Contractors who reline sewers leave every house connection covered by the new liner, and have to open it again from inside a pipe nobody can enter. Crews of two need a pipe rehabilitation cutter robot. It drives in from a manhole on a tether, finds the connection by camera and mills it open. They work from a van with hand tools, so cutters and wheels must be changed at the manhole.

The van supplies 48 V DC and compressed air, with valves and regulators at the operator's desk. Cutters are stock sewer types with an M10 thread, about 50 mm long and up to 32 mm across.

The maker is a small machine builder with machining, sheet-metal, welding and assembly shops. It can call on the usual foundries, moulders, gear cutters, grinders, platers, printing bureaus and electronics firms.

| Need | Target or limit |
|---|---|
| Pipes | works in bores of 250 and 300 mm; passes a narrowing to 240 mm |
| Length, couplings included | 1,100 mm at most |
| Mass without tether | 40 kg at most |
| Feed into the pipe's crown | 200 N, with a tool of 0.5 kg |
| Reach | all round the pipe, 50 mm past its inner face |
| Power at the cutter | 900 W |
| Supply | 48 V, 280 W; air at 7 bar, 8 at most |
| Travel | 10 m/min; drags 100 m of tether, about 150 N |
| Recovery by rope | 1,000 N |
| Sealing | IP68, under 4 m of water |
| Stop button | no single fault may keep the drives live |
| Volume | 40 a year |
| Cost to make | €20,000 each; €6,000 for tooling in all |

The designer's answer:

**What 200 N does at the end of an arm**

The cutter has to work ahead of the carriage, so the feed acts on a long lever. With the spindle 441 mm ahead of the front axle, 200 N into the crown tips the robot forward with 200 × 0.441 = 88 Nm. I expect about 35 kg, centred some 40 mm behind that axle, which holds only 14 Nm. Ballast over the rear axle, 320 mm back, would have to be (88 − 14) / (9.81 × 0.32) = 24 kg. That makes 59 kg against a limit of 40. The robot must brace itself against the crown.

The second fact is power. The cutter needs 900 W and the lead gives 280 W, so an electric spindle is out. Air drives the cutter, and electricity drives travel, roll and lift.

**Bracing in two pipes**

A pad rises on four cranked links, pushed by a 50 mm air cylinder lying on the hull roof. At 7 bar, less a tenth for seals, the cylinder gives 1,235 N. The return springs and the pad's weight take about 125 N, by estimate. In the 250 mm bore the links stand at 23 degrees and pass on half of the rest, about 550 N. The crown sits 176 mm behind the front axle, so it holds 97 Nm. With the weight that is about 111 Nm against 88.

In the 300 mm bore the links stand at 52 degrees and multiply the force by 1.5. Seven bar would press with over 1,600 N and lock the carriage, so the desk's regulator is set to 2.5 bar there. That gives about 470 N, 220 mm behind the axle. At a friction of 0.3 the crown then drags with about 230 N going forward. With 150 N from the tether, that takes all of the drive's rated 375 N. A lengthwise cut is left to the peak torque; the force it needs must be worked out. The links would wedge only at a friction of 1/tan 52° = 0.78.

The crown is milled acetal, a shoe to wear and replace. The links' upper pivots sit in aluminium rails, so that none bears on acetal. The cylinder's pin does, but over some 84 mm of its length.

**Arm and roll**

A single-pivot arm would tilt the cutter by its whole swing, 60 degrees here. I use a parallelogram of 220 mm links, so the spindle stays square to the roll axis. From −10 to +50 degrees the tip moves from 84 to 290 mm off that axis. The two upper links are pipes: the far one feeds the motor through hollow pivot pins, and the near one takes exhaust back. No hose hangs beside the cutter.

Lift needs 200 × 0.22 = 44 Nm plus about 8 Nm of weight. A 40 W gearmotor with a 29:1 worm stage is rated for 60 Nm. The worm's lead angle is 5 degrees, so it holds without a brake only if friction suffices. Its backlash of 0.08 mm, at a radius of 29 mm, comes out as 0.6 mm at the head. The sector is bronze and throated, so that it bears on the worm along a line.

Roll needs at most 200 × 0.29 = 58 Nm plus a few for the arm's weight. A 60 W gearmotor and a 44:13 gear pair give 70 Nm. The head turns 200 degrees to each side, enough for the full circle. A slip ring for video and encoder signals with air through its middle would be a dear bought part. Instead the air hose lies on the roll axis and turns in a swivel, and the two leads twist round it inside a 21 mm tube. A fixed stop cannot allow more than one turn, so a bronze slider, shared by tracks in ring and nose, stops the head at 205 degrees.

**Air motor**

The rotor is 34.84 mm in a 40 mm bore, 55 mm long, with four vanes that stand out by up to 5 mm. At 8 bar one vane gives 5 × 55 × 0.8 = 220 N at a radius of 20 mm, about 4.4 Nm stalled before losses. I plan on 2 Nm at 5,000 rpm, which is 1,050 W. The cutter screws straight to the rotor. A pair of spindle bearings locates it, and the tail bearing floats.

**Carriage**

Wheels of 128 mm stand 170 mm apart over the outside. The hull between them is 114 mm wide. Driving one axle would waste grip, since the arm loads the front axle and the pad loads both. One 120 W gearmotor therefore drives both axles: a mitre pair, then 17 teeth on 30, then three idlers along the far wall. A single idler in line would need a pitch diameter of 260 mm; three of 88 mm fit a room 103 mm high. The wheels get 24 Nm, which is 24 / 0.064 = 375 N, at 12 m/min.

The hull is a trough milled from aluminium billet, closed by a belly plate and a rear cover, both of stainless steel. A casting would save metal, but patterns would eat the tooling money, and every bore and sealing face would still be machined. At 40 a year I mill and turn nearly everything. The tyre mould is the one real tool. Sheet parts are laser-cut and bent. Spur gears are hobbed from case-hardening steel, and the arm's housing and links are stainless against sewage.

The hull holds nitrogen at 0.5 bar against the 0.4 bar of 4 m of water, so a leaking seal blows outwards. Each 10 °C of cooling costs 0.05 bar, which the fill must allow for. Axles and roll ring turn in double-lip seals on hard-chromed tracks. Screws that pass a wall into the room have O-rings.

Gearmotors, mitre gears, cylinder, cameras, cutter, bearings, seals and valves are bought. The desk's stop button opens two loops, each with its own relay in series with the drives. No relay stops the air that drives cutter and pad, and a single dump valve can stick. Each air line therefore passes two dump valves in series, one on each loop, as the last parts at the desk: either one alone cuts off the line and vents it. A switch on each spool blocks a restart if the valve has stuck. The cutter's motor takes up to 33 cm³ a turn, about 1,300 l/min of free air at 5,000 rpm, so its two valves are rated at 4,000 l/min and cost it less than 0.2 bar. All four valves go with the robot, to be fitted at the desk. The parts list below covers the robot alone, so they must be ordered besides.

**Putting it together**

Idlers go into the hull first, then nose and roll unit from the front. The roll drive, hose support and power board follow through the rear hatch. The front axle slides in from the side, while its gear and the controller enter from below. The lift gear is built as a unit and comes off again with three M8 screws, once air hose, lift lead and a coupling in the camera lead are parted. The travel drive is built on the belly plate and closes the hull with it. The rear axle and cover come next, then head, pad and wheels. A wheel comes off with two M6 screws. The cutter comes off while a 17 mm spanner holds the spindle.

**Check against the brief**

- Bores of 250 and 300 mm: met; the pad rises 18 and 75 mm, of about 80. Narrowing to 240 mm: met, with about 6 mm over the pad.
- Length: met but for the mating couplings, 953 mm from dome to clevis and about 990 with the clamp hose's plug. The mating couplings are still to be chosen; within the 1,100 they may reach 190 mm behind the rear cover.
- Mass: about 35 kg by estimate; to be weighed.
- Feed of 200 N into the crown: met standing, about 111 Nm against 88. Backing up with the crown dragging unloads the pad, so the operator must ease the feed then. Hold against a sideways feed is to be tested.
- Reach: met once the hole is about 45 mm wide. The tapering part above the motor barrel is 70 mm long; at the worst angle, sideways in the 300 mm bore, up to 58 mm of it passes the inner face. A first plunge there goes only 46 mm deep, because the disc below the cutter is as wide as the cutter.
- Finding the connection: one camera looks ahead and two watch the cutter; whether a covered connection shows is to be tested.
- 900 W at the cutter: to be tested. My 2 Nm assume 7 bar at the robot, so the loss in 100 m of air hose must first be worked out and its bore chosen.
- 280 W supply: met by calculation, with a cap in the controller; to be tested. Uncapped, the three motors draw 5.6 A at their ratings, 269 W, and the two 12 V rails up to 12 W more, which makes 281 W before losses; at their peaks the motors alone take 8.1 A, 389 W. The controller therefore caps their joint draw from the supply at 5 A, by slowing travel while the arm moves, not by limiting its torque. The 12 V rails add 0.42 A at most, reckoned at 36 V and 80% efficiency. That makes 5.42 × 48 = 260 W at the van, with the tether's loss included, since the same current flows at both its ends. Of the other 20 W, the four dump valves take 8, with coils of 2 W at most. The rest is left for the relays, the roll motor's brake and errors of measurement. With roll and lift at their ratings, travel keeps 2.4 of its 3 A. At 36 V that is 86 of its 144 W, so at full pull it slows to about 7 m/min.
- Travel speed: not shown. With the arm at rest it is 11 m/min at 48 V in the 250 mm bore, where the tread runs on a radius of 58 mm. But a tether that leaves 36 V at 5.42 A leaves 40 V at 3.4 A, so about 9 m/min at full pull. The speed at 150 N must be worked out from the motor's curve; below 10, the tether needs thicker cores. Drag of 150 N: to be tested, because grip in slime sets the limit and not the motor. On 343 N of weight it takes a friction of up to 0.44; if the tyres slip, they need a coarser tread.
- Recovery: met; 1,000 N on one M6 stud is 50 MPa, and the rear cover's M4 side screws see about as much in shear. Even the softest stainless screws yield at 210 MPa, or 120 in shear.
- IP68 at 4 m, and the stop circuit: to be tested. On the air side one stuck valve leaves the other to vent the line; the test must also time how long the cutter runs on with the air left in the hose.
- Cost: not costed; the €20,000 each and the €6,000 for tooling both need quotes. Billet parts, twisted leads, one travel motor and links that serve both sides are there for it.

Some weak spots stay open. In a bore narrowed to 240 mm the pad gives only about 370 N, so full feed is not available there; the brief asks only for passage. The pad links' knees come to about 160 MPa by estimate, against a yield of 210; 8 bar let into the 300 mm bore by mistake must be worked out too, and may call for thicker links. The worm locks only while friction stays above 0.09, so holding under vibration needs a test; if it creeps, the lift motor needs a brake.

design.py (build123d, millimetres) builds the pieces and their assembly, and ends with product, the parts list, where each made piece names the folder of its shop programs. Its other words: bodies: what moves as one, the first standing still; joins: how the copies of a body hold; joints: a tree, each at 0 in the pose drawn; loops: pins that close a linkage; couples: gears, screws, belts and cables; followers: pushed along until they touch; rolls: how it runs on the floor; springs: their two ends; cables: drawn only; order: each copy with the way it comes from, and how far; show: about six seconds of the product at work; along: threaded on before the wire is fixed; pushed: stays until it is moved on; yearly: how many are made in a year; spec: the ratings, loads, sizes and flows of such a product; drives: what moves each axis; tools: tool points with their payload; tolerances: datums, sizes and fits that matter, by piece. Part 1 of 5:

FILE: design.py
"""Air-driven sewer cutter robot: four-wheel carriage, clamping pad, rotary head, parallel arm and vane-motor cutter.

x runs to the rear, z is up, and x = 0 is the front axle. The near side is -y.
"""
from functools import cache
from math import acos, asin, atan, atan2, cos, degrees, hypot, pi, radians, sin, sqrt, tan

from build123d import *


FRONT, REAR, NEAR, FAR, DOWN, UP = (-1, 0, 0), (1, 0, 0), (0, -1, 0), (0, 1, 0), (0, 0, -1), (0, 0, 1)
SIDES = (-1, 1)
STANDING, HANGING = (Align.CENTER, Align.CENTER, Align.MIN), (Align.CENTER, Align.CENTER, Align.MAX)


def at(x, y, z, way=UP, turn=0):
    """A place whose z points along way; turn is counted about it from +x, or from +y where way is along x."""
    return Location(Plane((x, y, z), x_dir=FAR if abs(way[0]) == 1 else REAR, z_dir=way)) * Rot(0, 0, turn)


def beside(x, y, z, side, turn=0):
    """A place y from the middle on that side, facing out; turn is counted from the rear over the top."""
    return at(x, side * y, z, (0, side, 0), -side * turn)


def polar(r, angle):
    return r * cos(radians(angle)), r * sin(radians(angle))


def within(frame, places):
    """The places as the piece that stands at frame sees them."""
    return [frame.inverse() * place for place in places]


def sunk(places, depth):
    return [place * Pos(0, 0, -depth) for place in places]


# ---------------------------------------------------------------- standard sizes
PITCH = {2.5: 0.45, 3: 0.5, 4: 0.7, 5: 0.8, 6: 1, 8: 1.25, 10: 1.5}
CLEAR = {2.5: 2.9, 3: 3.4, 4: 4.5, 5: 5.5, 6: 6.6, 8: 9}
CAP_HEAD = {2.5: (4.5, 2), 3: (5.5, 2.5), 4: (7, 3), 5: (8.5, 4), 6: (10, 5), 8: (13, 6)}  # ISO 4762: head, key
SUNK_KEY = {3: 2, 4: 2.5, 5: 3, 6: 4}  # ISO 10642
SUNK_HEAD = 2.24
G14, G14_PITCH = 13.16, 1.337  # ISO 228 G1/4
PLAY, CLOSE, PRESS, SNUG = 0.06, 0.03, 0.04, 0.01  # on the diameter: a running fit, a close one, a press fit, a bearing's seat
DOWEL_SLIP, DOWEL_ZONE = 0.02, 0.02  # a dowel is pressed into one piece, and slips into the other, which is reamed so much wider; the zone of a close position
BUSH_PRESS, BUSH_CLOSES = 0.08, 0.1  # an acetal bush is pressed in harder, and its bore closes by that and by swelling
LEAD_D, LEAD_GROOVE = 3, 3.3  # the cameras' lead, and the depth of its grooves

# ---------------------------------------------------------------- hull
WHEELBASE, TYRE_D = 320, 128
AXLE_Z, AXLES = TYRE_D / 2, (0, WHEELBASE)
HULL_FRONT, HULL_REAR, HULL_LOW, HULL_TOP, HULL_R = -50, 412, 33, 146, 10
NOSE_SEAM = 0.8  # the bright chamfer where the hull meets the nose
HULL_Y = 57  # half the width
ROOM_FRONT, ROOM_REAR, ROOM_Y, ROOM_TOP, ROOM_R = -39, 392, 45, 136, 12
BELLY_LOW, BELLY_RAMP, BELLY_LIP, WELL_DEEP = 25, 385, 2, 3.5
BELLY_Y, BELLY_TAIL = HULL_Y - 0.5, HULL_LOW - 1  # half its width, and the height at which its ramp ends
LIP_SIDE_PLAY, LIP_END_PLAY = 0.1, 0.3  # of the belly's lip in the hull; lengthwise the plate butts against the nose
HATCH_LOW, HATCH_DEEP, LID_T = 41, 18, 2  # the rear cover's plug
HATCH_STEP, HATCH_STEP_LONG = 0.8, 10  # the mouth is wider, so that the cover's O-ring passes the screw holes untouched
LID_AT = at(HULL_REAR + LID_T, 0, 0, REAR)
ROLL_Z = 88
BELLY_SCREWS = [at(-30 + 78 * k, side * 51.5, BELLY_LOW, DOWN) for side in SIDES for k in range(6)]
LID_SCREWS = [beside(406, HULL_Y, z, side) for side in SIDES for z in (51.5, 111)]
SUPPORT_X, SUPPORT_T = 199, 16
SUPPORT_SCREW_X = SUPPORT_X + 5
WALL_SCREWS = [beside(SUPPORT_SCREW_X, HULL_Y, 111, -1), beside(167, HULL_Y, 50, -1)]
NOSE_SCREWS = [at(ROOM_FRONT, side * 26, ROLL_Z + up * 42, REAR) for side in SIDES for up in SIDES]  # a long driver reaches them straight from the hatch
SOCKET_AT, SOCKET_THREAD = at(HULL_REAR + LID_T, 0, 85, REAR), 25
NIPPLE_AT = at(HULL_REAR + LID_T, -22, 126, REAR)
NIPPLE_TAIL = 22
GUARD_AT = at(HULL_REAR - HATCH_DEEP, 0, SOCKET_AT.position.Z, FRONT)
GUARD_Y, GUARD_T, GUARD_R, GUARD_HALF, GUARD_FOOT = 28.5, 1.5, 1.5, 16, 12
GUARD_SCREWS = [at(side * 18, up * 11, GUARD_T) for side in SIDES for up in SIDES]
RELIEF_AT, RELIEF_THREAD = at(HULL_REAR + LID_T, 20, 56, REAR), 20
FILL_AT = at(HULL_REAR + LID_T, 22, 130, REAR)
TOW_AT = [at(HULL_REAR + LID_T, side * 38, ROLL_Z, REAR) for side in SIDES]

# ---------------------------------------------------------------- wheels and travel drive
AXLE_D, TRACK_D, SQUARE_D, SQUARE = 20, 19, 17, 13  # bearing seat, seal track, and a square to DIN 79
LEAD_IN = tan(radians(20))  # the slope on which a seal rides up to its seat
WHEEL_Y, WHEEL_W, DISC_D, PILOT_D, HUB_D, HUB_T, HUB_LONG = 65, 20, 108, 33, 58, 8, 12
WHEEL_SCREWS = [at(side * 23, 0, WHEEL_W) for side in SIDES]
AXLE_BEARING, AXLE_BEARING_Y = (20, 42, 12), 43  # 6004
CAP_D, CAP_T = 61, 7
SQUARE_Y = HULL_Y + CAP_T + (TRACK_D - SQUARE_D) / 2 / LEAD_IN
CAP_SCREWS = [at(*polar(26, 45 + 90 * k), CAP_T) for k in range(4)]
MODULE, AXLE_TEETH, IDLER_TEETH, PINION_TEETH, BACKLASH = 2, 30, 44, 17, 0.16
GEAR_Y, GEAR_W, GEAR_HUB_Y, AXLE_KEY = 31, 10, 21, (6, 20)
AXLE_KEY_Y = (GEAR_HUB_Y + AXLE_BEARING_Y) / 2
IDLER_XS = [WHEELBASE / 2 + k * MODULE * IDLER_TEETH for k in (-1, 0, 1)]
IDLER_Z = AXLE_Z + sqrt((MODULE * (AXLE_TEETH + IDLER_TEETH) / 2) ** 2 - IDLER_XS[0] ** 2)
IDLER_SEAT, IDLER_HEAD, IDLER_SEAL = 16, (20, 2.5), -8
SMALL_BEARING = (12, 28, 8)  # 6001, and 7001 where it takes thrust
CROSS_Z, TRAVEL_Y = 52, -3
CROSS_X = WHEELBASE - sqrt((MODULE * (AXLE_TEETH + PINION_TEETH) / 2) ** 2 - (AXLE_Z - CROSS_Z) ** 2)
MITRE_MODULE, MITRE_TEETH, MITRE_FACE, MITRE_D = 2.5, 16, 10, 43  # 895 MPa on the flanks at the rated 13.6 Nm
MITRE_FRONT, MITRE_BACK, MITRE_HEX, MITRE_NECK = 10.5, 24, 13, 14.8  # from the apex to the ends of the hub; the shafts' hexagon, and its corners
MITRE_PLAY = 0.1  # across the flats, for the scatter of the gears' broached bores
CARRIER_AT = Pos(CROSS_X, 0, CROSS_Z)
CARRIER_FRONT, CARRIER_REAR, CARRIER_Y, CARRIER_LOW, CARRIER_TOP, CARRIER_WALL, CARRIER_SPOT = -37, 19, 30, -20, 18.5, 9, 0.5
CHEEKS, MITRE_RELIEF = (-23, TRAVEL_Y + MITRE_BACK), CARRIER_FRONT + CARRIER_WALL + 4.5
MITRE_BEARING, MITRE_BEARING_XS, CARRIER_NECK = (15, 28, 7), (-35.5, -66), -73  # 6902
CARRIER_SCREWS = [at(CROSS_X + x, side * 26.5, BELLY_LOW, DOWN) for x in (-29, 14) for side in SIDES]
GREASE_LID_T, GREASE_ROOM = 6, ((-26, 23), (-16, 21))
GREASE_LID_SCREWS = [at(x, side * 25, CARRIER_TOP + GREASE_LID_T) for x, side in ((-29, -1), (14, 1))]
GEARHEAD_D, GEARHEAD_PILOT, GEARMOTOR_LONG = 42, 28, 146
GEARHEAD_HEX, HEX_GAP, HEX_LONG = 8, 3, 10  # a gearhead gives torque only: its hexagon enters a shaft that has bearings of its own
GEARHEAD_SCREWS = [at(*polar(17.5, 45 + 90 * k), 0) for k in range(4)]  # planetary gearhead of size 42
TRAVEL_MOTOR_AT = at(CROSS_X + CARRIER_NECK, TRAVEL_Y, CROSS_Z, REAR)

# ---------------------------------------------------------------- roll
RING_D, FLANGE_X, RING_X, RING_T, NOSE_X = 114, -147, -130, 25, -104.5
FLANGE_AT, SLEEVE_AT, NOSE_AT = (at(x, 0, ROLL_Z, REAR) for x in (FLANGE_X, RING_X, NOSE_X))
ROLL_BEARING, ROLL_BEARING_XS, ROLL_SEAL = (60, 78, 10), (-95, -57), (65, 85, 8)  # 61812
NOSE_SPIGOT, NOSE_SPIGOT_LONG, FLANGE_SPIGOT, FLANGE_WEB = 90, 7, 66, 6
NUT_THREAD, NUT_T, CUP_BORE, CUP_FLOOR, NECK_D, WAIST_D = 58, 8, 52, -18, 30, 27  # the waist clears the front axle
NUT_X = ROLL_BEARING_XS[1] + ROLL_BEARING[2]
TUBE_D, TUBE_BORE, TUBE_X, TUBE_END, NECK_END = 25, 21, 35, 146, 51.5
NECK_SEAT, NECK_BUSH = NECK_D - 0.02, (NECK_D, 34, 15)  # ISO 3547, in a seat to H7, next to the roll gear
MOUTH_LONG, MOUTH_PRESS = 4, 0.2  # the acetal lip on the end of the tube
ROLL_MODULE, ROLL_TEETH, ROLL_PINION, ROLL_SHIFT = 1.25, 44, 13, 0.4
ROLL_GEAR_X, ROLL_HUB, ROLL_HUB_D, ROLL_GEAR_W, ROLL_KEY = 12, 8, 44, 16, (5, 20)
ROLL_KEY_X, ROLL_SCREW = ROLL_GEAR_X + (ROLL_HUB + ROLL_GEAR_W) / 2 - 1, at(ROLL_GEAR_X + ROLL_HUB / 2, 0, ROLL_Z - ROLL_HUB_D / 2, DOWN)
PLATE_X, PLATE_T, PINION_PLATE_X, PINION_PLATE_T, ROLL_MOTOR_ANGLE = 37, 15, 9, 10, 131.5
FRONT_NEEDLES, REAR_NEEDLES = (10, 14, 10), (14, 20, 12)  # HK 1010 and HK 1412, one on each side of the pinion, in seats to R6
ROLL_MOTOR = polar(ROLL_MODULE * (ROLL_TEETH + ROLL_PINION) / 2, ROLL_MOTOR_ANGLE)
PLATE_AT, PINION_PLATE_AT, SUPPORT_AT = (at(x, 0, ROLL_Z, REAR) for x in (PLATE_X, PINION_PLATE_X, SUPPORT_X))
SWIVEL_AT, SWIVEL_LONG, FITTING_LONG = at(SUPPORT_X, 0, ROLL_Z, FRONT), 30, 18  # on the roll axis
FEED_AT = at(SUPPORT_X + SUPPORT_T, 0, ROLL_Z, REAR)
SERVO_LEAD_D, GROMMET = 4.5, (5.5, 3.5, 3)  # the leads of roll and lift; a grommet's flange and hole over its lead, and its web
GROMMETS = [at(*polar(15.5, angle), 0) for angle in (-15, 90)]  # for the lift lead and the camera lead
ROLL_MOTOR_AT = at(PLATE_X + PLATE_T, ROLL_MOTOR[0], ROLL_Z + ROLL_MOTOR[1], FRONT, -26.5)
PLATE_SCREWS = [at(x, y, HULL_TOP) for x in (PINION_PLATE_X + PINION_PLATE_T / 2, PLATE_X + PLATE_T / 2) for y in (-33, 8)]
ROOF_SCREW = at(SUPPORT_SCREW_X, -26, HULL_TOP)
FLANGE_SCREWS = [at(FLANGE_X, y, ROLL_Z + z, FRONT) for y, z in (polar(44, 90 + 120 * k) for k in range(3))]
STRETCH_SLEEVE = 6
FLANGE_DOWEL = at(RING_X, 0, ROLL_Z - 44, FRONT)
GREASE_AT = at(-79, -20, HULL_TOP - 4)
ROLL_RANGE, ROLL_STOP, SLIDER_SWING = 200, 205, 42  # to each side: the controller's limit, the hard stop, and the slider's share of it
SLIDER_R, SLIDER_W, SLIDER_ARC, TRACK_DEEP = 47.5, 6, 14, 4.5
WIPER_D = 107  # an O-ring between nose and ring keeps grit from slider and lip seal

# ---------------------------------------------------------------- lift
HUB_X, HUB_Z, LINK, LINK_ANGLE, LINK_STEP = -206, 47, 220, 4.5, 49
LIFT_RANGE = (-10, 50)  # of the links, from level
ARM_Y = 30  # half the width of bracket and head
UPPER_X, UPPER_Z = HUB_X + LINK_STEP, HUB_Z + LINK_STEP
REACH, RISE = polar(LINK, LINK_ANGLE)
BRACKET_AT = Pos(HUB_X, 0, HUB_Z)
BRACKET_FRONT, BRACKET_REAR, BRACKET_LOW, BRACKET_TOP, TOWER_TOP = -35, FLANGE_X - HUB_X, -17.5, 58, 70
BRACKET_SOLE = [(BRACKET_FRONT, -8.5), (-24, -8.5, -8.5), (-17, BRACKET_LOW), (BRACKET_REAR - 3.5, BRACKET_LOW), (BRACKET_REAR, BRACKET_LOW + 3.5)]
COVER_R, COVER_T, HUB_SHAFT_D, HUB_BUSH_D, HUB_KEY = 33, 8, 25, 28, (8, 25)
COVER_SCREW, COVER_BOLT = beside(-27.5, ARM_Y, -4, -1), beside(24, 4, -9, 1)  # behind the link, and from the far side
EAR_R, EAR_ANGLE, EAR_W, EAR_T = 37.5, 55, 9, 3.5  # for the third screw, behind the camera plug
EAR_SCREW = beside(polar(EAR_R, EAR_ANGLE)[0], ARM_Y, polar(EAR_R, EAR_ANGLE)[1], -1)
COVER_DOWELS, SMALL_DOWEL = [beside(x, ARM_Y - COVER_T, -13, -1) for x in (-15.5, 16)], (4, 10)
WORM_MODULE, WORM_PITCH_D, SECTOR_TEETH, SECTOR_W, WORM_Y = 2, 23, 29, 20, -6.5
SECTOR_BOSS, SECTOR_GAPS, WORM_BACKLASH, THROAT_R = 14.8, 8, 0.08, WORM_PITCH_D / 2 + 1.25 * WORM_MODULE
SECTOR_SPAN = 90 - (LIFT_RANGE[1] - LIFT_RANGE[0]) / 2 - 1  # to each side: its flanks meet the floor of the well one degree past the range
LEAD_ANGLE = degrees(asin(WORM_MODULE / WORM_PITCH_D))
WORM_LEAD = pi * WORM_MODULE / cos(radians(LEAD_ANGLE))
SECTOR_PITCH_D = WORM_LEAD * SECTOR_TEETH / pi
SECTOR_R, WORM_Z = SECTOR_PITCH_D / 2 + WORM_MODULE, (WORM_PITCH_D + SECTOR_PITCH_D) / 2
SECTOR_HUB, WELL_R, WELL_CORNER, WELL_SLOPE = 15.3, SECTOR_R + 0.5, 6, 34
SPIGOT_LONG = ARM_Y - COVER_T + WORM_Y - SECTOR_W / 2 - 0.2
SPIGOT_LAND, SPIGOT_GROOVE = 1.6, (2.1, 1.15)  # the cover's O-ring: width and depth of its groove
WORM_SPAN, WORM_HALF, WORM_HEX = 20, 14, 7  # middle to bearing, middle to the thread's end, drive socket
WORM_AT = at(HUB_X, WORM_Y, HUB_Z + WORM_Z, REAR)
LIFT_MOTOR_AT, LIFT_MOTOR_LONG = at(FLANGE_X + FLANGE_WEB, WORM_Y, HUB_Z + WORM_Z, FRONT), 104
LIFT_MOTOR_SCREWS = [at(*polar(13, 90 * k), 0) for k in range(4)]  # planetary gearhead of size 32
BRACKET_SCREWS = [at(FLANGE_X + FLANGE_WEB, y, z, REAR) for y, z in ((-20, 51), (20, 51), (0, 108))]
BRACKET_DOWELS = [at(FLANGE_X, side * 20, 41, REAR) for side in SIDES]
AIR_AT, WIRE_AT, WIRE_WAY = at(FLANGE_X, 12.3, 102.5, REAR), at(FLANGE_X, -10, 66.5, REAR), 8
COUPLING_AT, COUPLING_LONG = at(-118, -8, 67.5, REAR), 28  # in the camera lead; it passes the cable way, and parts when the arm comes off
FACE_SEAL, FACE_SEAL_Z = (51, 54, 12), 86.5  # width, height and corner of the O-ring round all that passes from flange to bracket
EXHAUST_AT = at(UPPER_X, -13, HUB_Z + TOWER_TOP)
PLUG_AT, PLUG_TIP = beside(-173, ARM_Y, 68, -1, 162), (17, 0, 8)
LEAD_ARC, LINK_GROOVE = (80, 140), (55, 125)  # from where to where the lead lies round the hub cover, and in a lower link
LOWER_Y, LOWER_T, LOWER_H, LOWER_HUB, LOWER_EYE, LINK_PILOT, LINK_PIN_D = 32, 12, 20, 32, 25, 2, 12
HUB_BOLTS = [at(*polar(9.5, a), LOWER_T) for a in (-75, 45, 165)]
HUB_DOWELS, HUB_DOWEL = [at(*polar(8.5, a), LINK_PILOT) for a in (-42, 132, 2, 225)], (5, 10)  # the last two lie in blind holes
EYE_R, EYE_W, EYE_BORE, BANJO_D, BUSH_FLANGE, PIPE_D, PIPE_BORE, STUB_LONG = 16, 25, 18, 16, 1.5, 26, 22, 20
EYE_Y = ARM_Y + 0.1 + BUSH_FLANGE + EYE_W / 2
BANJO_THREAD, BANJO_LONG, AIR_WAY = 12, 11, 8  # M12 x 1
PIPE_SEAT, STUB_SEAT = 10.5, 14  # from the middle of an eye to its two shoulders
STUB_D, STUB_BORE, STUB_SOCKET = 18, 8.5, (12, 2.5)
HOLDER_AT = Pos(HUB_X + BRACKET_FRONT, WORM_Y, 60)
HOLDER_T, HOLDER_LONG, HOLDER_ARM, CAMERA_X, CAMERA_D = 9, 49, 12, -40, 13
HOLDER_SCREWS = [at(HUB_X + BRACKET_FRONT - HOLDER_T, WORM_Y + side * 17, z, FRONT) for side in SIDES for z in (77, 98)]

# ---------------------------------------------------------------- cutter head
LOW_PIVOT = (16, 8)  # from the spindle axis and the underside of the head
TOP_PIVOT = (LOW_PIVOT[0] + LINK_STEP, LOW_PIVOT[1] + LINK_STEP)
SPINDLE_X, HEAD_Z = HUB_X - REACH - LOW_PIVOT[0], HUB_Z + RISE - LOW_PIVOT[1]
HEAD_AT = Pos(SPINDLE_X, 0, HEAD_Z)
BARREL_H, BLOCK_REAR, BLOCK_LOW, BLOCK_TOP, OILER_X, OILER_D, OILER_TOP = 93, 76, 14, 72, 46.5, 46, 96
OILER_AT, OILER_THREAD, OILER_LID, OILER_SEAT, OILER_DEEP = Pos(OILER_X, 0, OILER_TOP - 3), 24, (30, 3), 25, 27
MOTOR_BORE, MOTOR_FLOOR, END_T, LINER_LONG, LINER_BORE, OFF_CENTRE = 48, 18, 6, 55, 40, 2.5
ROTOR_GAP, ROTOR_NECK, VANE_T, VANE_ROOT, VANE_STEP, VANES, PORT_Y = 0.08, 14, 3.5, 4.5, 4, 4, 13
ROTOR_D = LINER_BORE - 2 * (OFF_CENTRE + ROTOR_GAP)
WICK_AT, WICK_D, WICK_SEAT = OILER_AT * Pos(0, PORT_Y - 4, -OILER_DEEP), 3.5, 9
VENT_AT = at(42, -PORT_Y, BLOCK_LOW, DOWN)
LINER_Z = MOTOR_FLOOR + END_T
STACK_TOP = LINER_Z + LINER_LONG + END_T
END_PLAY, BLEED = 0.05, (4, 1.5)  # at each end of the rotor; the slot by which air that passes its neck gets to the bleed valve
BLEED_AT = beside(0, ARM_Y - 0.5, STACK_TOP - 0.5, 1)
TAIL_BEARING, SPINDLE_SEAL, SEAL_LIP, FLINGER_D = (8, 22, 7), (16, 24, 5), 1.5, 32  # 608
TAIL_FLOAT = 0.3  # room at each face of the tail bearing's outer ring: the upper pair alone locates the rotor
CONE_LOW, CONE_H, CONE_D, TOOL_Z, TOOL_THREAD = 8, 25, 36, 122, 10  # tool thread M10
CONE_SCREWS = [at(*polar(27, 45 + 90 * k), BARREL_H + CONE_LOW) for k in range(4)]
LOCK_AT = at(BLOCK_REAR, 0, 28, REAR)
PORT_PLUGS = [at(BLOCK_REAR, side * PORT_Y, TOP_PIVOT[1], REAR) for side in SIDES]
PORT_THREAD, PORT_PITCH, PORT_PLUG_LONG, PORT_PLUG_KEY, PORT_PLUG_IN = 10, 1, 8, (5, 4), 5.5  # plug DIN 906 M10 x 1, its socket, and how far it screws in
CUTTER_LONG, CUTTER_NECK, CUTTER_SHANK, CUTTER_D, CUTTER_TIP, FLUTES = 49, 4, 15, 31.5, 23, 4
TOOL_CAMERA_AT, TOOL_LENS = beside(37, ARM_Y, 62, 1), (35, 35, 86)  # on the far side of the head
TOOL_CAMERA_SCREWS = [at(side * 6, 0, 7) for side in SIDES]
HOOD_AT = Pos(0, 0, 46)
HOOD_FRONT, HOOD_Y, CHEEK_X, CHEEK_R, MOUTH_D, DOME_D, DOME_H, DOME_SEAT, LAMP_DEEP = -39.5, 40, -10, 29, 56, 52, 14, 46, 4
HOOD_LUGS, LUG_T, HOOD_R = [(18, up * 13.3) for up in SIDES], 4, 6
HOOD_SCREWS = [beside(x, ARM_Y + LUG_T, z, side) for side in SIDES for x, z in HOOD_LUGS]
LAMP_AT = at(HOOD_FRONT + LAMP_DEEP, 0, 0, FRONT)
LAMP_D, LAMP_HOLES = 43, [(side * 17, 0) for side in SIDES]

# ---------------------------------------------------------------- clamping pad
PAD_X, PAD_LOW = 181, 143
PAD_AT = Pos(PAD_X, 0, HULL_TOP)
PAD_HALF, SKIRT_HALF, SHELL_FRONT, SHELL_LONG = 200, 175, -151.5, 312
SHELL_BED = (SHELL_FRONT - 1, SHELL_FRONT + SHELL_LONG + 1)
PAD_Y, PAD_H, PAD_FLAT, SHOULDER, SHELL_T, SHELL_R, SHELL_PLAY = 67.5, 29.5, 42, 10, 3, 3, 0.08
SHELL_BREAK = 0.3  # of the cover's cut edges
SHELL_SEAT = PAD_Y - SHELL_T - 0.3  # room for the scatter of the cover's bends
SHELL_SCREWS = [beside(9 + k * 115.5, PAD_Y, 13.5, side) for side in SIDES for k in (-1, 0, 1)]
TOP_SCREWS = [at(x, side * 17.5, PAD_H) for x in (-126, 143.5) for side in SIDES]
CROWN_X, CROWN_HALF, CROWN_Y, CROWN_H, CROWN_RAMP = -11, 110, 36, 27.5, 31
CROWN_SCREWS = [at(CROWN_X + x, side * 26, PAD_H - SHELL_T, DOWN) for x in (-91, 70) for side in SIDES]
SWING_XS, SWING_Z, SWING_Y, SWING_T, SWING_W, SWING_ANGLE, PIVOT_D = (177, 354), 113, 57.5, 5, 13, 149, 8
SWING_END, SWING_KNEE, SWING_KNEE_R, SWING_NECK = (-138, 38.5), polar(67.5, SWING_ANGLE), 30, 8.5
RAIL, RAIL_R, RAIL_PLAY, FOOT_SEAT, HEAD_SEAT = (200, 15.5, 18), 4.2, 0.05, 2, 6
RAIL_AT = [at(sum(SWING_XS) / 2 + SWING_END[0], side * (HULL_Y - RAIL[1] / 2), HULL_TOP, UP, 90 + side * 90) for side in SIDES]
RAM_FOOT, RAM_HEAD, RAM_PIN, RAM_BORE, RAM_STROKE, RAM_EYE = (80, 167), (285, 164), 8, 50, 70, 16
RAM_D, RAM_ROD, RAM_BARREL, RAM_BED = RAM_BORE + 2, 16, (14, 120), 7
RAM_LONG = hypot(RAM_HEAD[0] - RAM_FOOT[0], RAM_HEAD[1] - RAM_FOOT[1])
RAM_WAY = ((RAM_HEAD[0] - RAM_FOOT[0]) / RAM_LONG, 0, (RAM_HEAD[1] - RAM_FOOT[1]) / RAM_LONG)
RAM_AT = Location(Plane((RAM_FOOT[0], 0, RAM_FOOT[1]), x_dir=FAR, z_dir=RAM_WAY))
LUG_AT, LUG_FOOT = Pos(RAM_FOOT[0], 0, HULL_TOP), 7
LUG_SCREWS = [at(RAM_FOOT[0] + x, side * 21, HULL_TOP + LUG_FOOT) for x in (-17, 5) for side in SIDES]
LUG_DOWELS = [at(RAM_FOOT[0] - 6, side * 21, HULL_TOP) for side in SIDES]
SPRING_Y, SPRING_D, SPRING_WIRE = 33.5, 10.5, 1.5
BLOCK_AT, BLOCK_RAMP = [at(PAD_X + end * 213, 0, HULL_TOP, UP, 90 - end * 90) for end in SIDES], 5
END_BLOCK, STRIP_T, BLOCK_HOLES, HOSE_D, HOSE_GRIP = (20, 60, 6), 2, [(0, side * 20) for side in SIDES], 4, 3.7

# ---------------------------------------------------------------- boards
BOARD_T, TRAY_H, STANDOFF = 1.6, 9, 6
CONTROLLER, POWER = (176, 52), (100, 66)
CONTROLLER_HOLES = [(x * (CONTROLLER[0] / 2 - 4), y * (CONTROLLER[1] / 2 - 4)) for x in (-1, 0, 1) for y in SIDES]
POWER_HOLES = [(x, y) for x in (-46, 36) for y in (-29, 16)]  # a driver reaches them from below, past axle, gears and controller
TRAY_AT = at(142, -ROOM_Y, HULL_LOW + BELLY_LIP + CONTROLLER[1] / 2 + 1, FAR, 180)
CONTROLLER_AT = TRAY_AT * Pos(0, 0, TRAY_H)
POWER_AT = at(268, -8, ROOM_TOP - STANDOFF, DOWN)
CONTROLLER_SOCKETS = {"travel": (66, 15), "power": (38, 15), "lift": (10, 15), "roll": (-19, 15)}
POWER_SOCKETS = {"tether": (38, -6.5), "controller": (-28, 24), "cameras": (0, 24)}
SOCKET_H = BOARD_T + 10


# ---------------------------------------------------------------- features
def outline(plane, corners):
    """A face through the corners (u, v) or (u, v, c): c > 0 chamfers the corner, c < 0 rounds it."""
    with BuildSketch(plane) as sketch:
        Polygon(*[corner[:2] for corner in corners], align=None)
        for u, v, c in (corner for corner in corners if len(corner) == 3):
            vertex = sketch.vertices().sort_by_distance((u, v, 0))[0]
            chamfer(vertex, c) if c > 0 else fillet(vertex, -c)
    return sketch.sketch


def turned(*corners, mode=Mode.ADD):
    """A body of revolution about z through the corners (diameter, z) or (diameter, z, chamfer)."""
    revolve(outline(Plane.XZ, [(d / 2, *rest) for d, *rest in corners]), Axis.Z, mode=mode)


def groove(d, bottom, z, width):
    """The corners of a groove from z on, for a contour that runs along +z at the diameter d."""
    return (d, z), (bottom, z), (bottom, z + width), (d, z + width)


def slab(x, y, z, r=0, mode=Mode.ADD):
    """A block between the pairs x, y and z, its upright edges rounded to r."""
    with BuildSketch(Plane.XY.offset(z[0])) as plan, Locations((sum(x) / 2, sum(y) / 2)):
        RectangleRounded(x[1] - x[0], y[1] - y[0], r) if r else Rectangle(x[1] - x[0], y[1] - y[0])
    extrude(plan.sketch, z[1] - z[0], mode=mode)


def across(corners, y0, y1, mode=Mode.ADD):
    """A side view through the corners (x, z), from y0 to y1."""
    extrude(outline(Plane.XZ.offset(-y0), corners), y1 - y0, dir=FAR, mode=mode)


def both(half):
    return -half, half


def drilled(places, d, depth):
    with Locations(*places):
        Cylinder(d / 2, depth, align=HANGING, mode=Mode.SUBTRACT)


def tapped(places, d, depth, pitch=None, through=False):
    """A thread; in a blind hole the tap drill goes two pitches deeper."""
    pitch = pitch or PITCH[d]
    drilled(places, d, depth)
    if not through:
        drilled(places, round(d - pitch, 1), depth + 2 * pitch)


def counterbored(places, d, depth):
    drilled(places, CLEAR[d], depth)
    drilled(places, CAP_HEAD[d][0] + 0.5, d + 0.5)


def countersunk(places, d, depth):
    drilled(places, CLEAR[d], depth)
    with Locations(*places):
        Cone(d / 2, SUNK_HEAD * d / 2, (SUNK_HEAD - 1) * d / 2, align=HANGING, mode=Mode.SUBTRACT)


def bored(places, d, depth, lead=0.5):
    """A seat with a lead-in chamfer."""
    drilled(places, d, depth)
    with Locations(*places):
        Cone(d / 2, d / 2 + lead, lead, align=HANGING, mode=Mode.SUBTRACT)


def hexagon(flats, z, depth, mode=Mode.ADD):
    with BuildSketch(Plane.XY.offset(z)) as sketch:
        RegularPolygon(flats / 2, 6, major_radius=False)
    extrude(sketch.sketch, depth, mode=mode)


def hex_socket(place, flats, depth):
    """Broached from a drilling that goes on for the chips."""
    with BuildSketch(Plane(place)) as sketch:
        RegularPolygon(flats / 2, 6, major_radius=False)
    extrude(sketch.sketch, -depth, mode=Mode.SUBTRACT)
    drilled([place], flats, depth + 3)


def slider_track(z, swing, width):
    """An arc about z in which the stop slider has that swing to each side of -y."""
    with BuildSketch(Plane.XY.offset(z)) as sketch:
        with BuildLine(mode=Mode.PRIVATE):
            arc = CenterArc((0, 0), SLIDER_R, -90 - swing - SLIDER_ARC / 2, 2 * swing + SLIDER_ARC)
        SlotArc(arc, width)
    return sketch.sketch


def key_seat(d, z, key, side=1):
    """DIN 6885 seat on the +x or -x side of a shaft, its middle at z."""
    width, length = key
    with BuildSketch(Plane.YZ.offset(side * key_floor(d, key))) as sketch, Locations((0, z)):
        SlotOverall(length, width, rotation=90)
    extrude(sketch.sketch, side * width, mode=Mode.SUBTRACT)


def key_height(key):
    return min(key[0], 7)


def key_floor(d, key):
    return d / 2 - 0.6 * key_height(key)


def keyway_top(d, key):
    return key_floor(d, key) + key_height(key) + 0.2


def keyway(d, key, z0, z1):
    slab((0, keyway_top(d, key)), both(key[0] / 2), (z0, z1), mode=Mode.SUBTRACT)


def flank(module, teeth, shift=0, backlash=BACKLASH):
    """Points (radius, angle from the tooth's middle) up one flank, as a 20 degree rack with rounded tips cuts it."""
    pitch, pressure, tip = module * teeth / 2, radians(20), 0.3 * module
    base, top, root = pitch * cos(pressure), pitch + module * (1 + shift), pitch - module * (1.25 - shift)
    half = (pi * module / 2 + 2 * shift * module * tan(pressure) - backlash) / (2 * pitch)
    depth = pitch - root - tip
    side = half * pitch + depth * tan(pressure) + tip / cos(pressure)
    points = []
    for lean in (radians(a) for a in (0, 20, 40, 55)):
        run = depth * tan(lean)
        u, v = run + tip * sin(lean), pitch - depth - tip * cos(lean)
        points.append((hypot(u, v), (side + run) / pitch - atan2(u, v)))
    start = max(base, points[-1][0] + 0.35 * module)
    for r in (start + (top - start) * k / 4 for k in range(5)):
        points.append((r, half + tan(pressure) - pressure - tan(acos(base / r)) + acos(base / r)))
    return points


def gear_face(module, teeth, shift=0, z=0, turn=0):
    """The section of a spur gear with a tooth on +x."""
    points = flank(module, teeth, shift)
    with BuildSketch(Plane.XY.offset(z)) as sketch:
        with BuildLine():
            for middle in (turn + 360 * k / teeth for k in range(teeth)):
                rising, falling = ([polar(r, middle + way * degrees(a)) for r, a in points] for way in SIDES)
                Spline(*rising)
                ThreePointArc(rising[-1], polar(points[-1][0], middle), falling[-1])
                Spline(*falling)
                Line(falling[0], polar(points[0][0], middle + 360 / teeth - degrees(points[0][1])))
        make_face()
    return sketch.sketch


def meshed(turn, teeth, centre, other_teeth, other_centre):
    """The turn of a gear that meshes with one that stands at turn."""
    line = degrees(atan2(other_centre[1] - centre[1], other_centre[0] - centre[0]))
    return (line + 180 + (180 + (line - turn) * teeth) / other_teeth) % (360 / other_teeth)


# ---------------------------------------------------------------- carriage
def hull_section(plane):
    return outline(plane, [(-HULL_Y, HULL_LOW), (HULL_Y, HULL_LOW), (HULL_Y, HULL_TOP, -HULL_R), (-HULL_Y, HULL_TOP, -HULL_R)])


def hatch_section(plane, inset=0):
    with BuildSketch(plane) as sketch, Locations((0, (HATCH_LOW + ROOM_TOP) / 2)):
        RectangleRounded(2 * (ROOM_Y - inset), ROOM_TOP - HATCH_LOW - 2 * inset, ROOM_R - inset)
    return sketch.sketch


def room(grow, z, mode):
    slab((ROOM_FRONT - grow, ROOM_REAR + grow), both(ROOM_Y + grow), z, ROOM_R + grow, mode)


AXLE_ENDS = [beside(x, HULL_Y, AXLE_Z, side) for side in SIDES for x in AXLES]
IDLER_PINS = [beside(x, HULL_Y, IDLER_Z, 1) for x in IDLER_XS]
SWING_FEET = [beside(x, HULL_Y, SWING_Z, side) for side in SIDES for x in SWING_XS]
WALL = HULL_Y - ROOM_Y
ROOF = HULL_TOP - ROOM_TOP


def make_hull():
    """A trough, open below, that holds nitrogen at 0.5 bar. Its threads are blind; what passes a wall into the room has an O-ring."""
    with BuildPart() as hull:
        extrude(hull_section(Plane.YZ.offset(HULL_FRONT)), HULL_REAR - HULL_FRONT, dir=REAR)
        chamfer(hull.faces().sort_by(Axis.X)[0].edges(), NOSE_SEAM)
        room(0, (HULL_LOW, ROOM_TOP), Mode.SUBTRACT)
        room(2.7, (HULL_LOW, HULL_LOW + 1.5), Mode.SUBTRACT)  # rebate for the belly's O-ring
        extrude(hatch_section(Plane.YZ.offset(HULL_REAR)), HULL_REAR - ROOM_REAR + ROOM_R + 1, dir=FRONT, mode=Mode.SUBTRACT)
        extrude(hatch_section(Plane.YZ.offset(HULL_REAR), -HATCH_STEP), HATCH_STEP_LONG, dir=FRONT, mode=Mode.SUBTRACT)
        extrude(hatch_section(Plane.YZ.offset(HULL_REAR - HATCH_STEP_LONG), -HATCH_STEP), -HATCH_STEP / tan(radians(30)), taper=30, mode=Mode.SUBTRACT)  # lead-in for the cover's O-ring
        slab((RAM_FOOT[0] + 12, RAM_FOOT[0] + RAM_BARREL[1] + 5), both(18.5), (HULL_TOP - RAM_BED, HULL_TOP), 6.5, Mode.SUBTRACT)  # bed for the cylinder
        mouth = [at(HULL_FRONT, 0, ROLL_Z, FRONT)]
        bored(mouth, NOSE_SPIGOT, NOSE_SPIGOT_LONG + 0.5)
        drilled(mouth, ROLL_BEARING[1], ROOM_FRONT - HULL_FRONT + 2)
        drilled(NOSE_SCREWS, CLEAR[5], ROOM_FRONT - HULL_FRONT)
        drilled(AXLE_ENDS, AXLE_BEARING[1], WALL)
        drilled(AXLE_ENDS, AXLE_BEARING[1] + 4, 1.1)
        tapped([end * screw for end in AXLE_ENDS for screw in sunk(CAP_SCREWS, CAP_T)], 3, 6.5)
        bored(sunk(IDLER_PINS, IDLER_HEAD[1]), IDLER_SEAT, WALL)
        drilled(IDLER_PINS, IDLER_HEAD[0] + 0.5, IDLER_HEAD[1])
        tapped(SWING_FEET, 4, 8)
        drilled(SWING_FEET, PIVOT_D, FOOT_SEAT)
        countersunk(LID_SCREWS + WALL_SCREWS, 4, WALL + 1)
        countersunk([ROOF_SCREW], 4, ROOF)
        countersunk(PLATE_SCREWS, 5, ROOF)
        tapped(sunk(BELLY_SCREWS, HULL_LOW - BELLY_LOW), 4, 10)
        tapped(sunk(LUG_SCREWS, LUG_FOOT), 4, 6.2)
        drilled(LUG_DOWELS, SMALL_DOWEL[0], SMALL_DOWEL[1] / 2 + 0.5)
        tapped([POWER_AT * at(x, y, -STANDOFF) for x, y in POWER_HOLES], 3, 6.8)
        tapped([block * at(x, y, 0) for block in BLOCK_AT for x, y in BLOCK_HOLES], 4, 5.5)
    return hull.part


def make_belly_plate():
    """The skid that slides over offset joints, and the bed of the travel drive."""
    with BuildPart() as belly:
        across([(HULL_FRONT, BELLY_LOW), (BELLY_RAMP, BELLY_LOW), (HULL_REAR, BELLY_TAIL), (HULL_REAR, HULL_LOW), (HULL_FRONT, HULL_LOW)], *both(BELLY_Y))
        slab((ROOM_FRONT + LIP_END_PLAY, ROOM_REAR - LIP_END_PLAY), both(ROOM_Y - LIP_SIDE_PLAY), (HULL_LOW, HULL_LOW + BELLY_LIP), ROOM_R)
        room(-2.5, (HULL_LOW, HULL_LOW + BELLY_LIP), Mode.SUBTRACT)
        seat = (CROSS_X + CARRIER_FRONT - 0.1, CROSS_X + CARRIER_REAR + 0.1)
        slab(seat, both(CARRIER_Y + 0.1), (CROSS_Z + CARRIER_LOW, HULL_LOW), 4, Mode.SUBTRACT)  # locates the carrier
        for side in SIDES:  # frees its front corners
            slab((seat[0], seat[0] + 9), sorted((side * (CARRIER_Y - 8), side * (CARRIER_Y + 4))), (CROSS_Z + CARRIER_LOW, HULL_LOW), 4, Mode.SUBTRACT)
        neck, well = CROSS_X + CARRIER_NECK, (HULL_LOW - WELL_DEEP, HULL_LOW)  # room for motor and gears
        slab((neck - 4, seat[0] + 4), [TRAVEL_Y + y for y in both(GEARHEAD_D / 2 + 5)], well, 4, Mode.SUBTRACT)
        slab((neck - GEARMOTOR_LONG - 6, neck + 6), (TRAVEL_Y - 14, TRAVEL_Y + 14), well, 6, Mode.SUBTRACT)
        slab((CROSS_X - MITRE_BACK - 1, CROSS_X + 13), (TRAVEL_Y - 13, CHEEKS[1] - 1), well, 4, Mode.SUBTRACT)
        for x, half, side in ((0, 18, 1), (WHEELBASE, 18, 1), (WHEELBASE, 18, -1), (CROSS_X, 10, -1)):
            slab((x - half, x + half), sorted((side * (GEAR_Y - 2), side * (ROOM_Y - 2.5))), well, 5, Mode.SUBTRACT)
        counterbored(BELLY_SCREWS, 4, HULL_LOW - BELLY_LOW)
        countersunk(CARRIER_SCREWS, 4, HULL_LOW - BELLY_LOW)
    return belly.part


def make_rear_cover():
    """Takes the pull of the tow rope. Socket and valves are set with thread sealant."""
    with BuildPart() as cover:
        extrude(hull_section(Plane.XY), LID_T, dir=DOWN)
        for inset, top, length in ((0.1 - HATCH_STEP, 0, HATCH_STEP_LONG - 0.2), (0.1, 0, HATCH_DEEP - 5), (1.5, HATCH_DEEP - 5, 3), (0.1, HATCH_DEEP - 2, 2)):  # plug with an O-ring groove
            extrude(hatch_section(Plane.XY.offset(-LID_T - top), inset), length, dir=DOWN)
        tapped(within(LID_AT, sunk(LID_SCREWS, WALL + 0.1 - HATCH_STEP)), 4, 10.3)
        tapped(within(LID_AT, [SOCKET_AT]), SOCKET_THREAD, LID_T + HATCH_DEEP, 1.5, through=True)
        drilled(within(LID_AT, [NIPPLE_AT]), 13.5, LID_T + HATCH_DEEP)
        tapped(within(LID_AT, [RELIEF_AT]), RELIEF_THREAD, LID_T + HATCH_DEEP, 1.5, through=True)
        tapped(within(LID_AT, [FILL_AT]), 6, LID_T + HATCH_DEEP, through=True)
        tapped(within(LID_AT, TOW_AT), 6, 13)
        tapped(within(LID_AT, [GUARD_AT * screw for screw in sunk(GUARD_SCREWS, GUARD_T)]), 3, 7.5)
    return cover.part


def guard_wall():
    """Corners (height, reach) of a gear guard's wall: it reaches over the hub of the axle gear, and down behind it."""
    low, reach = HATCH_LOW + 1.5 - GUARD_AT.position.Z, GUARD_AT.position.X - WHEELBASE
    hub_top, hub_rear = AXLE_Z + 17 - GUARD_AT.position.Z, reach - 17
    return [(GUARD_HALF, GUARD_T + GUARD_R), (GUARD_HALF, reach + 24, -8), (hub_top, reach + 24, -8), (hub_top, hub_rear, -16), (low, hub_rear, -8), (low, 25, -8),
            (-GUARD_HALF, 8), (-GUARD_HALF, GUARD_T + GUARD_R)]


def make_far_guard():
    """Keeps the loop of the tether lead from the rear axle's gear; it slides in with the rear cover."""
    bend, inner = GUARD_T + GUARD_R, GUARD_Y - GUARD_T
    with BuildPart() as guard:
        across([(GUARD_FOOT, 0), (GUARD_Y, 0, -bend), (GUARD_Y, 2 * bend), (inner, 2 * bend), (inner, GUARD_T, -GUARD_R), (GUARD_FOOT, GUARD_T)], *both(GUARD_HALF))
        extrude(outline(Plane.YZ.offset(inner), [(-height, *rest) for height, *rest in guard_wall()]), GUARD_T, dir=REAR)
        drilled(GUARD_SCREWS[2:], CLEAR[3], GUARD_T)
    return guard.part


def make_near_guard():
    with BuildPart() as guard:
        mirror(make_far_guard(), Plane.YZ)
    return guard.part


def make_nose():
    """Blends from the round of the ring into the box of the hull."""
    length, seat, width = HULL_FRONT - NOSE_X, ROLL_BEARING[1] - SNUG, ROLL_BEARING[2]
    first, second = (x - NOSE_X for x in ROLL_BEARING_XS)
    with BuildPart() as nose:
        for k in range(9):
            blend = (1 - cos(pi * (k / 8) ** 1.4)) / 2
            top, low, corner = (RING_D / 2 + (end - RING_D / 2) * blend for end in (HULL_TOP - ROLL_Z, ROLL_Z - BELLY_LOW, HULL_R + 0.5))
            with BuildSketch(Plane.XY.offset(length * k / 8)), Locations((0, (top - low) / 2)):
                RectangleRounded(2 * HULL_Y, top + low, corner - 0.5)
        loft()
        end = length + NOSE_SPIGOT_LONG
        turned((0, length), (NOSE_SPIGOT - PLAY, length), *groove(NOSE_SPIGOT - PLAY, NOSE_SPIGOT - 3, length + 2, 3), (NOSE_SPIGOT - PLAY, end, 0.5), (0, end))
        turned((0, 0), (ROLL_SEAL[1] + 1, 0), (ROLL_SEAL[1], 0.5), (ROLL_SEAL[1], ROLL_SEAL[2]), (seat, ROLL_SEAL[2]), (seat, first + width), (seat - 6, first + width),
               (seat - 6, second), (seat, second), (seat, end - 0.5), (seat + 1, end), (0, end), mode=Mode.SUBTRACT)
        extrude(slider_track(0, SLIDER_SWING, SLIDER_W), TRACK_DEEP, mode=Mode.SUBTRACT)
        turned((WIPER_D - 2.6, 0), (WIPER_D + 2.6, 0), (WIPER_D + 2.6, 1.25), (WIPER_D - 2.6, 1.25), mode=Mode.SUBTRACT)
        tapped(within(NOSE_AT, sunk(NOSE_SCREWS, ROOM_FRONT - HULL_FRONT)), 5, 10.5)
        grease = within(NOSE_AT, [GREASE_AT])
        drilled(sunk(grease, -5), 5, 5)
        tapped(grease, 4, 7)
        drilled(grease, 3.3, 28)
    return nose.part


def make_axle():
    """The bearing passes over the seal's hard-chromed track; the seal passes over the square, and rides up a cone."""
    end, clip, seat = WHEEL_Y + HUB_LONG - 0.5, GEAR_HUB_Y - 1.55, AXLE_BEARING_Y + AXLE_BEARING[2]
    half = [*groove(AXLE_D + SNUG, 15, clip, 1.55), (AXLE_D + SNUG, seat), (TRACK_D, seat + 1.5), (TRACK_D, HULL_Y + CAP_T), (SQUARE_D, SQUARE_Y), (SQUARE_D, end, 0.5), (0, end)]
    with BuildPart() as axle:
        turned(*[(d, -z, *c) for d, z, *c in reversed(half)], *half)
        for side in SIDES:
            key_seat(AXLE_D, side * AXLE_KEY_Y, AXLE_KEY)
            with BuildSketch(Plane.XY.offset(side * SQUARE_Y)):
                Circle(AXLE_D)
                Rectangle(SQUARE - PLAY, SQUARE - PLAY, mode=Mode.SUBTRACT)
            extrude(amount=side * HUB_LONG, mode=Mode.SUBTRACT)
            tapped([at(0, 0, side * end, (0, 0, side))], 6, 14)
    return axle.part

def make_axle_gear():
    inner, outer = GEAR_HUB_Y - GEAR_Y, AXLE_BEARING_Y - GEAR_Y
    with BuildPart() as gear:
        extrude(gear_face(MODULE, AXLE_TEETH), GEAR_W, dir=UP)
        turned((0, inner), (30, inner, 1), (30, GEAR_W), (27, GEAR_W), (27, outer), (0, outer))
        bored([at(0, 0, inner, DOWN)], AXLE_D + CLOSE, outer - inner)
        keyway(AXLE_D, AXLE_KEY, inner, outer)
    return gear.part


def make_axle_spacer():
    length = AXLE_BEARING_Y - GEAR_HUB_Y
    with BuildPart() as spacer:
        turned((AXLE_D + 0.1, 0, 0.3), (26, 0, 0.3), (26, length, 0.3), (AXLE_D + 0.1, length, 0.3))
    return spacer.part


def make_idler():
    """Its web faces the wall, so that the clip lies free on the other side."""
    with BuildPart() as idler:
        extrude(gear_face(MODULE, IDLER_TEETH), GEAR_W, dir=UP)
        bored([at(0, 0, 0, DOWN)], SMALL_BEARING[1] - SNUG, SMALL_BEARING[2])
        drilled([at(0, 0, 0, DOWN)], SMALL_BEARING[1] - 4, GEAR_W)
    return idler.part


def make_idler_pin():
    """Its end is short, so that the roll gear passes it; spur teeth put no thrust on the clip."""
    shoulder = GEAR_Y + SMALL_BEARING[2] - HULL_Y
    clip = shoulder - SMALL_BEARING[2] - 1.25
    with BuildPart() as pin:
        turned((0, clip - 1.2), (12, clip - 1.2, 0.4), *groove(12, 10, clip, 1.25), (12, shoulder), (IDLER_SEAT + PRESS, shoulder, 0.5),
               *groove(IDLER_SEAT + PRESS, 13.6, IDLER_SEAL, 2), (IDLER_SEAT + PRESS, -IDLER_HEAD[1]), (IDLER_HEAD[0], -IDLER_HEAD[1], 0.3), (IDLER_HEAD[0], 0, 0.3), (0, 0))
    return pin.part


def make_seal_cap():
    low = AXLE_BEARING_Y + AXLE_BEARING[2] - HULL_Y
    with BuildPart() as cap:
        turned((32, low), (AXLE_BEARING[1] - PLAY, low, 0.4), (AXLE_BEARING[1] - PLAY, 0), (CAP_D, 0), (CAP_D, CAP_T, 0.5), (35, CAP_T, 0.5), (35, 0), (32, 0))
        countersunk(CAP_SCREWS, 3, CAP_T)
    return cap.part


def make_wheel_hub():
    with BuildPart() as hub:
        turned((0, 0), (HUB_D, 0, 0.5), (HUB_D, HUB_T, 0.5), (PILOT_D - PLAY, HUB_T), (PILOT_D - PLAY, HUB_LONG, 0.5), (0, HUB_LONG))
        Box(SQUARE, SQUARE, HUB_LONG, align=STANDING, mode=Mode.SUBTRACT)
        drilled([at(0, 0, 0, DOWN)], TRACK_D + 1, SQUARE_Y - WHEEL_Y)
        tapped(sunk(WHEEL_SCREWS, WHEEL_W - HUB_T), 6, HUB_T, through=True)
    return hub.part


def make_hub_washer():
    """Only keeps the hub on its square; the screw is set with thread locker."""
    with BuildPart() as washer:
        turned((CLEAR[6], 0), (20, 0, 0.3), (20, 4.5, 0.5), (0, 4.5), (0, 0))
        countersunk([at(0, 0, 4.5)], 6, 4.5)
    return washer.part


def make_wheel_disc():
    with BuildPart() as disc:
        turned((HUB_D + 2, 0, 0.5), (DISC_D, 0), (DISC_D, WHEEL_W), (PILOT_D, WHEEL_W, 0.5), (PILOT_D, HUB_T, 0.5), (HUB_D + 2, HUB_T))
        counterbored(WHEEL_SCREWS, 6, WHEEL_W - HUB_T)
    return disc.part


TREAD = 5  # from the inner face to the widest line of the tyre


def make_tyre():
    """The tread falls away to the outside, to lie in the round of the pipe."""
    with BuildPart() as tyre:
        with BuildSketch(Plane.XZ):
            with BuildLine():
                Polyline((TYRE_D / 2 - 6, WHEEL_W), (DISC_D / 2, WHEEL_W), (DISC_D / 2, 0), (TYRE_D / 2 - 2, 0))
                TangentArc((TYRE_D / 2, TREAD), (TYRE_D / 2 - 2, 0), tangent=(0, -1))
                TangentArc((TYRE_D / 2, TREAD), (TYRE_D / 2 - 6, WHEEL_W), tangent=(0, 1))
            make_face()
        revolve(axis=Axis.Z)
    return tyre.part


def make_drive_carrier():
    """A fork for the cross shaft, and a neck for the mitre shaft's bearings and the gearhead."""
    wall = CARRIER_FRONT + CARRIER_WALL
    mouth = at(wall, TRAVEL_Y, 0, REAR)
    near, far = ([(CARRIER_NECK, neck, 2.4), (CARRIER_FRONT, neck, -4.5), (CARRIER_FRONT, y, -1.4), (CARRIER_REAR, y, -4)]
                 for y, neck in ((side * CARRIER_Y, TRAVEL_Y + side * GEARHEAD_D / 2) for side in SIDES))
    with BuildPart() as carrier:
        extrude(outline(Plane.XY.offset(CARRIER_LOW), near + far[::-1]), CARRIER_TOP - CARRIER_LOW, dir=UP)
        slab((wall, CARRIER_REAR + 10), CHEEKS, (CARRIER_LOW, CARRIER_TOP), 4.2, Mode.SUBTRACT)
        drilled([at(CARRIER_REAR, TRAVEL_Y, 0, REAR)], MITRE_D + 1, CARRIER_REAR - MITRE_RELIEF)  # passes the mitre gear
        bored([beside(0, CARRIER_Y, 0, -1)], SMALL_BEARING[1] - SNUG, CARRIER_Y + CHEEKS[1] + SMALL_BEARING[2])
        drilled([beside(0, CARRIER_Y, 0, 1)], SMALL_BEARING[1] - 4, 2)
        drilled(sunk([mouth], -4), MITRE_BEARING[1] - SNUG, wall + 4 - MITRE_BEARING_XS[1])
        drilled([mouth], MITRE_BEARING[1] - 4, wall - CARRIER_NECK)
        bored([at(CARRIER_NECK, TRAVEL_Y, 0, FRONT)], GEARHEAD_PILOT, 2.5)
        screws = [mouth * screw for screw in GEARHEAD_SCREWS]
        drilled(screws, CLEAR[4], wall - CARRIER_NECK)
        drilled(sunk(screws, -7), CAP_HEAD[4][0] + 0.5, 7 + CARRIER_SPOT)
        tapped(within(CARRIER_AT, sunk(CARRIER_SCREWS, CROSS_Z + CARRIER_LOW - BELLY_LOW)), 4, 8.3)
        tapped(sunk(GREASE_LID_SCREWS, GREASE_LID_T), 3, 6.8)
    return carrier.part


def make_grease_lid():
    """With the carrier's fork and the belly plate it shuts the mitre gears in a room that is packed with grease."""
    rear, top = GREASE_ROOM[0][1] + 2.5, CARRIER_TOP + GREASE_LID_T
    with BuildPart() as lid:
        slab((CARRIER_FRONT + 3, rear), both(CARRIER_Y - 2), (CARRIER_TOP, top), 2)
        slab((CARRIER_REAR + 0.1, rear), both(CARRIER_Y - 2), (HULL_LOW + 0.1 - CROSS_Z, top), 2)
        slab(*GREASE_ROOM, (CARRIER_LOW, top - 2), 5.5, Mode.SUBTRACT)
        drilled(GREASE_LID_SCREWS, CLEAR[3], GREASE_LID_T)
    return lid.part


CROSS_BEARINGS = ((MITRE_BEARING, -CARRIER_Y + 0.5), (SMALL_BEARING, CHEEKS[1]))


def mitre_flats(z, length):
    """The hexagon that drives a mitre gear."""
    with BuildSketch(Plane.XY.offset(z)) as sketch:
        Circle(MITRE_NECK)
        RegularPolygon((MITRE_HEX - MITRE_PLAY) / 2, 6, major_radius=False, mode=Mode.SUBTRACT)
    extrude(sketch.sketch, length, mode=Mode.SUBTRACT)


def make_cross_shaft():
    """With its pinion; z is the robot's y."""
    (near, start), (far, shoulder) = CROSS_BEARINGS
    end = shoulder + far[2] + 1
    with BuildPart() as shaft:
        extrude(gear_face(MODULE, PINION_TEETH, z=-GEAR_Y - GEAR_W - 0.5), GEAR_W + 1, dir=UP)
        turned((0, -GEAR_Y), (18, -GEAR_Y), (18, start), (near[0] + SNUG, start), (near[0] + SNUG, start + near[2] + 1), (MITRE_NECK, start + near[2] + 2), (MITRE_NECK, shoulder - 0.2, 0.5),
               (far[0] + SNUG, shoulder - 0.2), (far[0] + SNUG, end, 0.4), (0, end))
        mitre_flats(TRAVEL_Y + MITRE_FRONT, MITRE_BACK)
    return shaft.part


def make_mitre_shaft():
    """z runs to the rear, from the apex of the mitre gears. The bearing next to the gearhead takes their thrust."""
    seat, (first, second), tail = MITRE_BEARING[0] + SNUG, MITRE_BEARING_XS, CARRIER_NECK + HEX_GAP
    with BuildPart() as shaft:
        turned((0, tail), (seat, tail, 0.5), (seat, second + MITRE_BEARING[2]), (18, second + MITRE_BEARING[2]), (18, first), (seat, first), (seat, -MITRE_BACK - 2),
               (MITRE_NECK, -MITRE_BACK - 1), (MITRE_NECK, -MITRE_FRONT, 0.5), (0, -MITRE_FRONT))
        mitre_flats(-MITRE_BACK, MITRE_BACK)
        hex_socket(at(0, 0, tail, DOWN), GEARHEAD_HEX, HEX_LONG)
    return shaft.part


def make_board_tray():
    length, width = CONTROLLER
    screw = within(TRAY_AT, sunk(WALL_SCREWS[1:], WALL))
    with BuildPart() as tray:
        slab(both(length / 2 + 1), both(width / 2 + 1), (0, 4), 3)
        with Locations(*CONTROLLER_HOLES):
            Cylinder(3.5, TRAY_H, align=STANDING)
        with Locations(screw[0].position):
            Cylinder(5, TRAY_H - 1, align=STANDING)
        tapped([at(x, y, TRAY_H) for x, y in CONTROLLER_HOLES], 3, TRAY_H, through=True)
        tapped(screw, 4, TRAY_H - 1, through=True)
    return tray.part


def board(size, spots):
    with BuildPart() as bare:
        slab(both(size[0] / 2), both(size[1] / 2), (0, BOARD_T))
        drilled([at(x, y, BOARD_T) for x, y in spots], 3.2, BOARD_T)
    return bare.part


def make_controller_board():
    return board(CONTROLLER, CONTROLLER_HOLES)


def make_power_board():
    return board(POWER, POWER_HOLES)


def make_lamp_board():
    with BuildPart() as bare:
        Cylinder(LAMP_D / 2, BOARD_T, align=STANDING)
        drilled([at(x, y, BOARD_T) for x, y in LAMP_HOLES], 2.7, BOARD_T)
    return bare.part
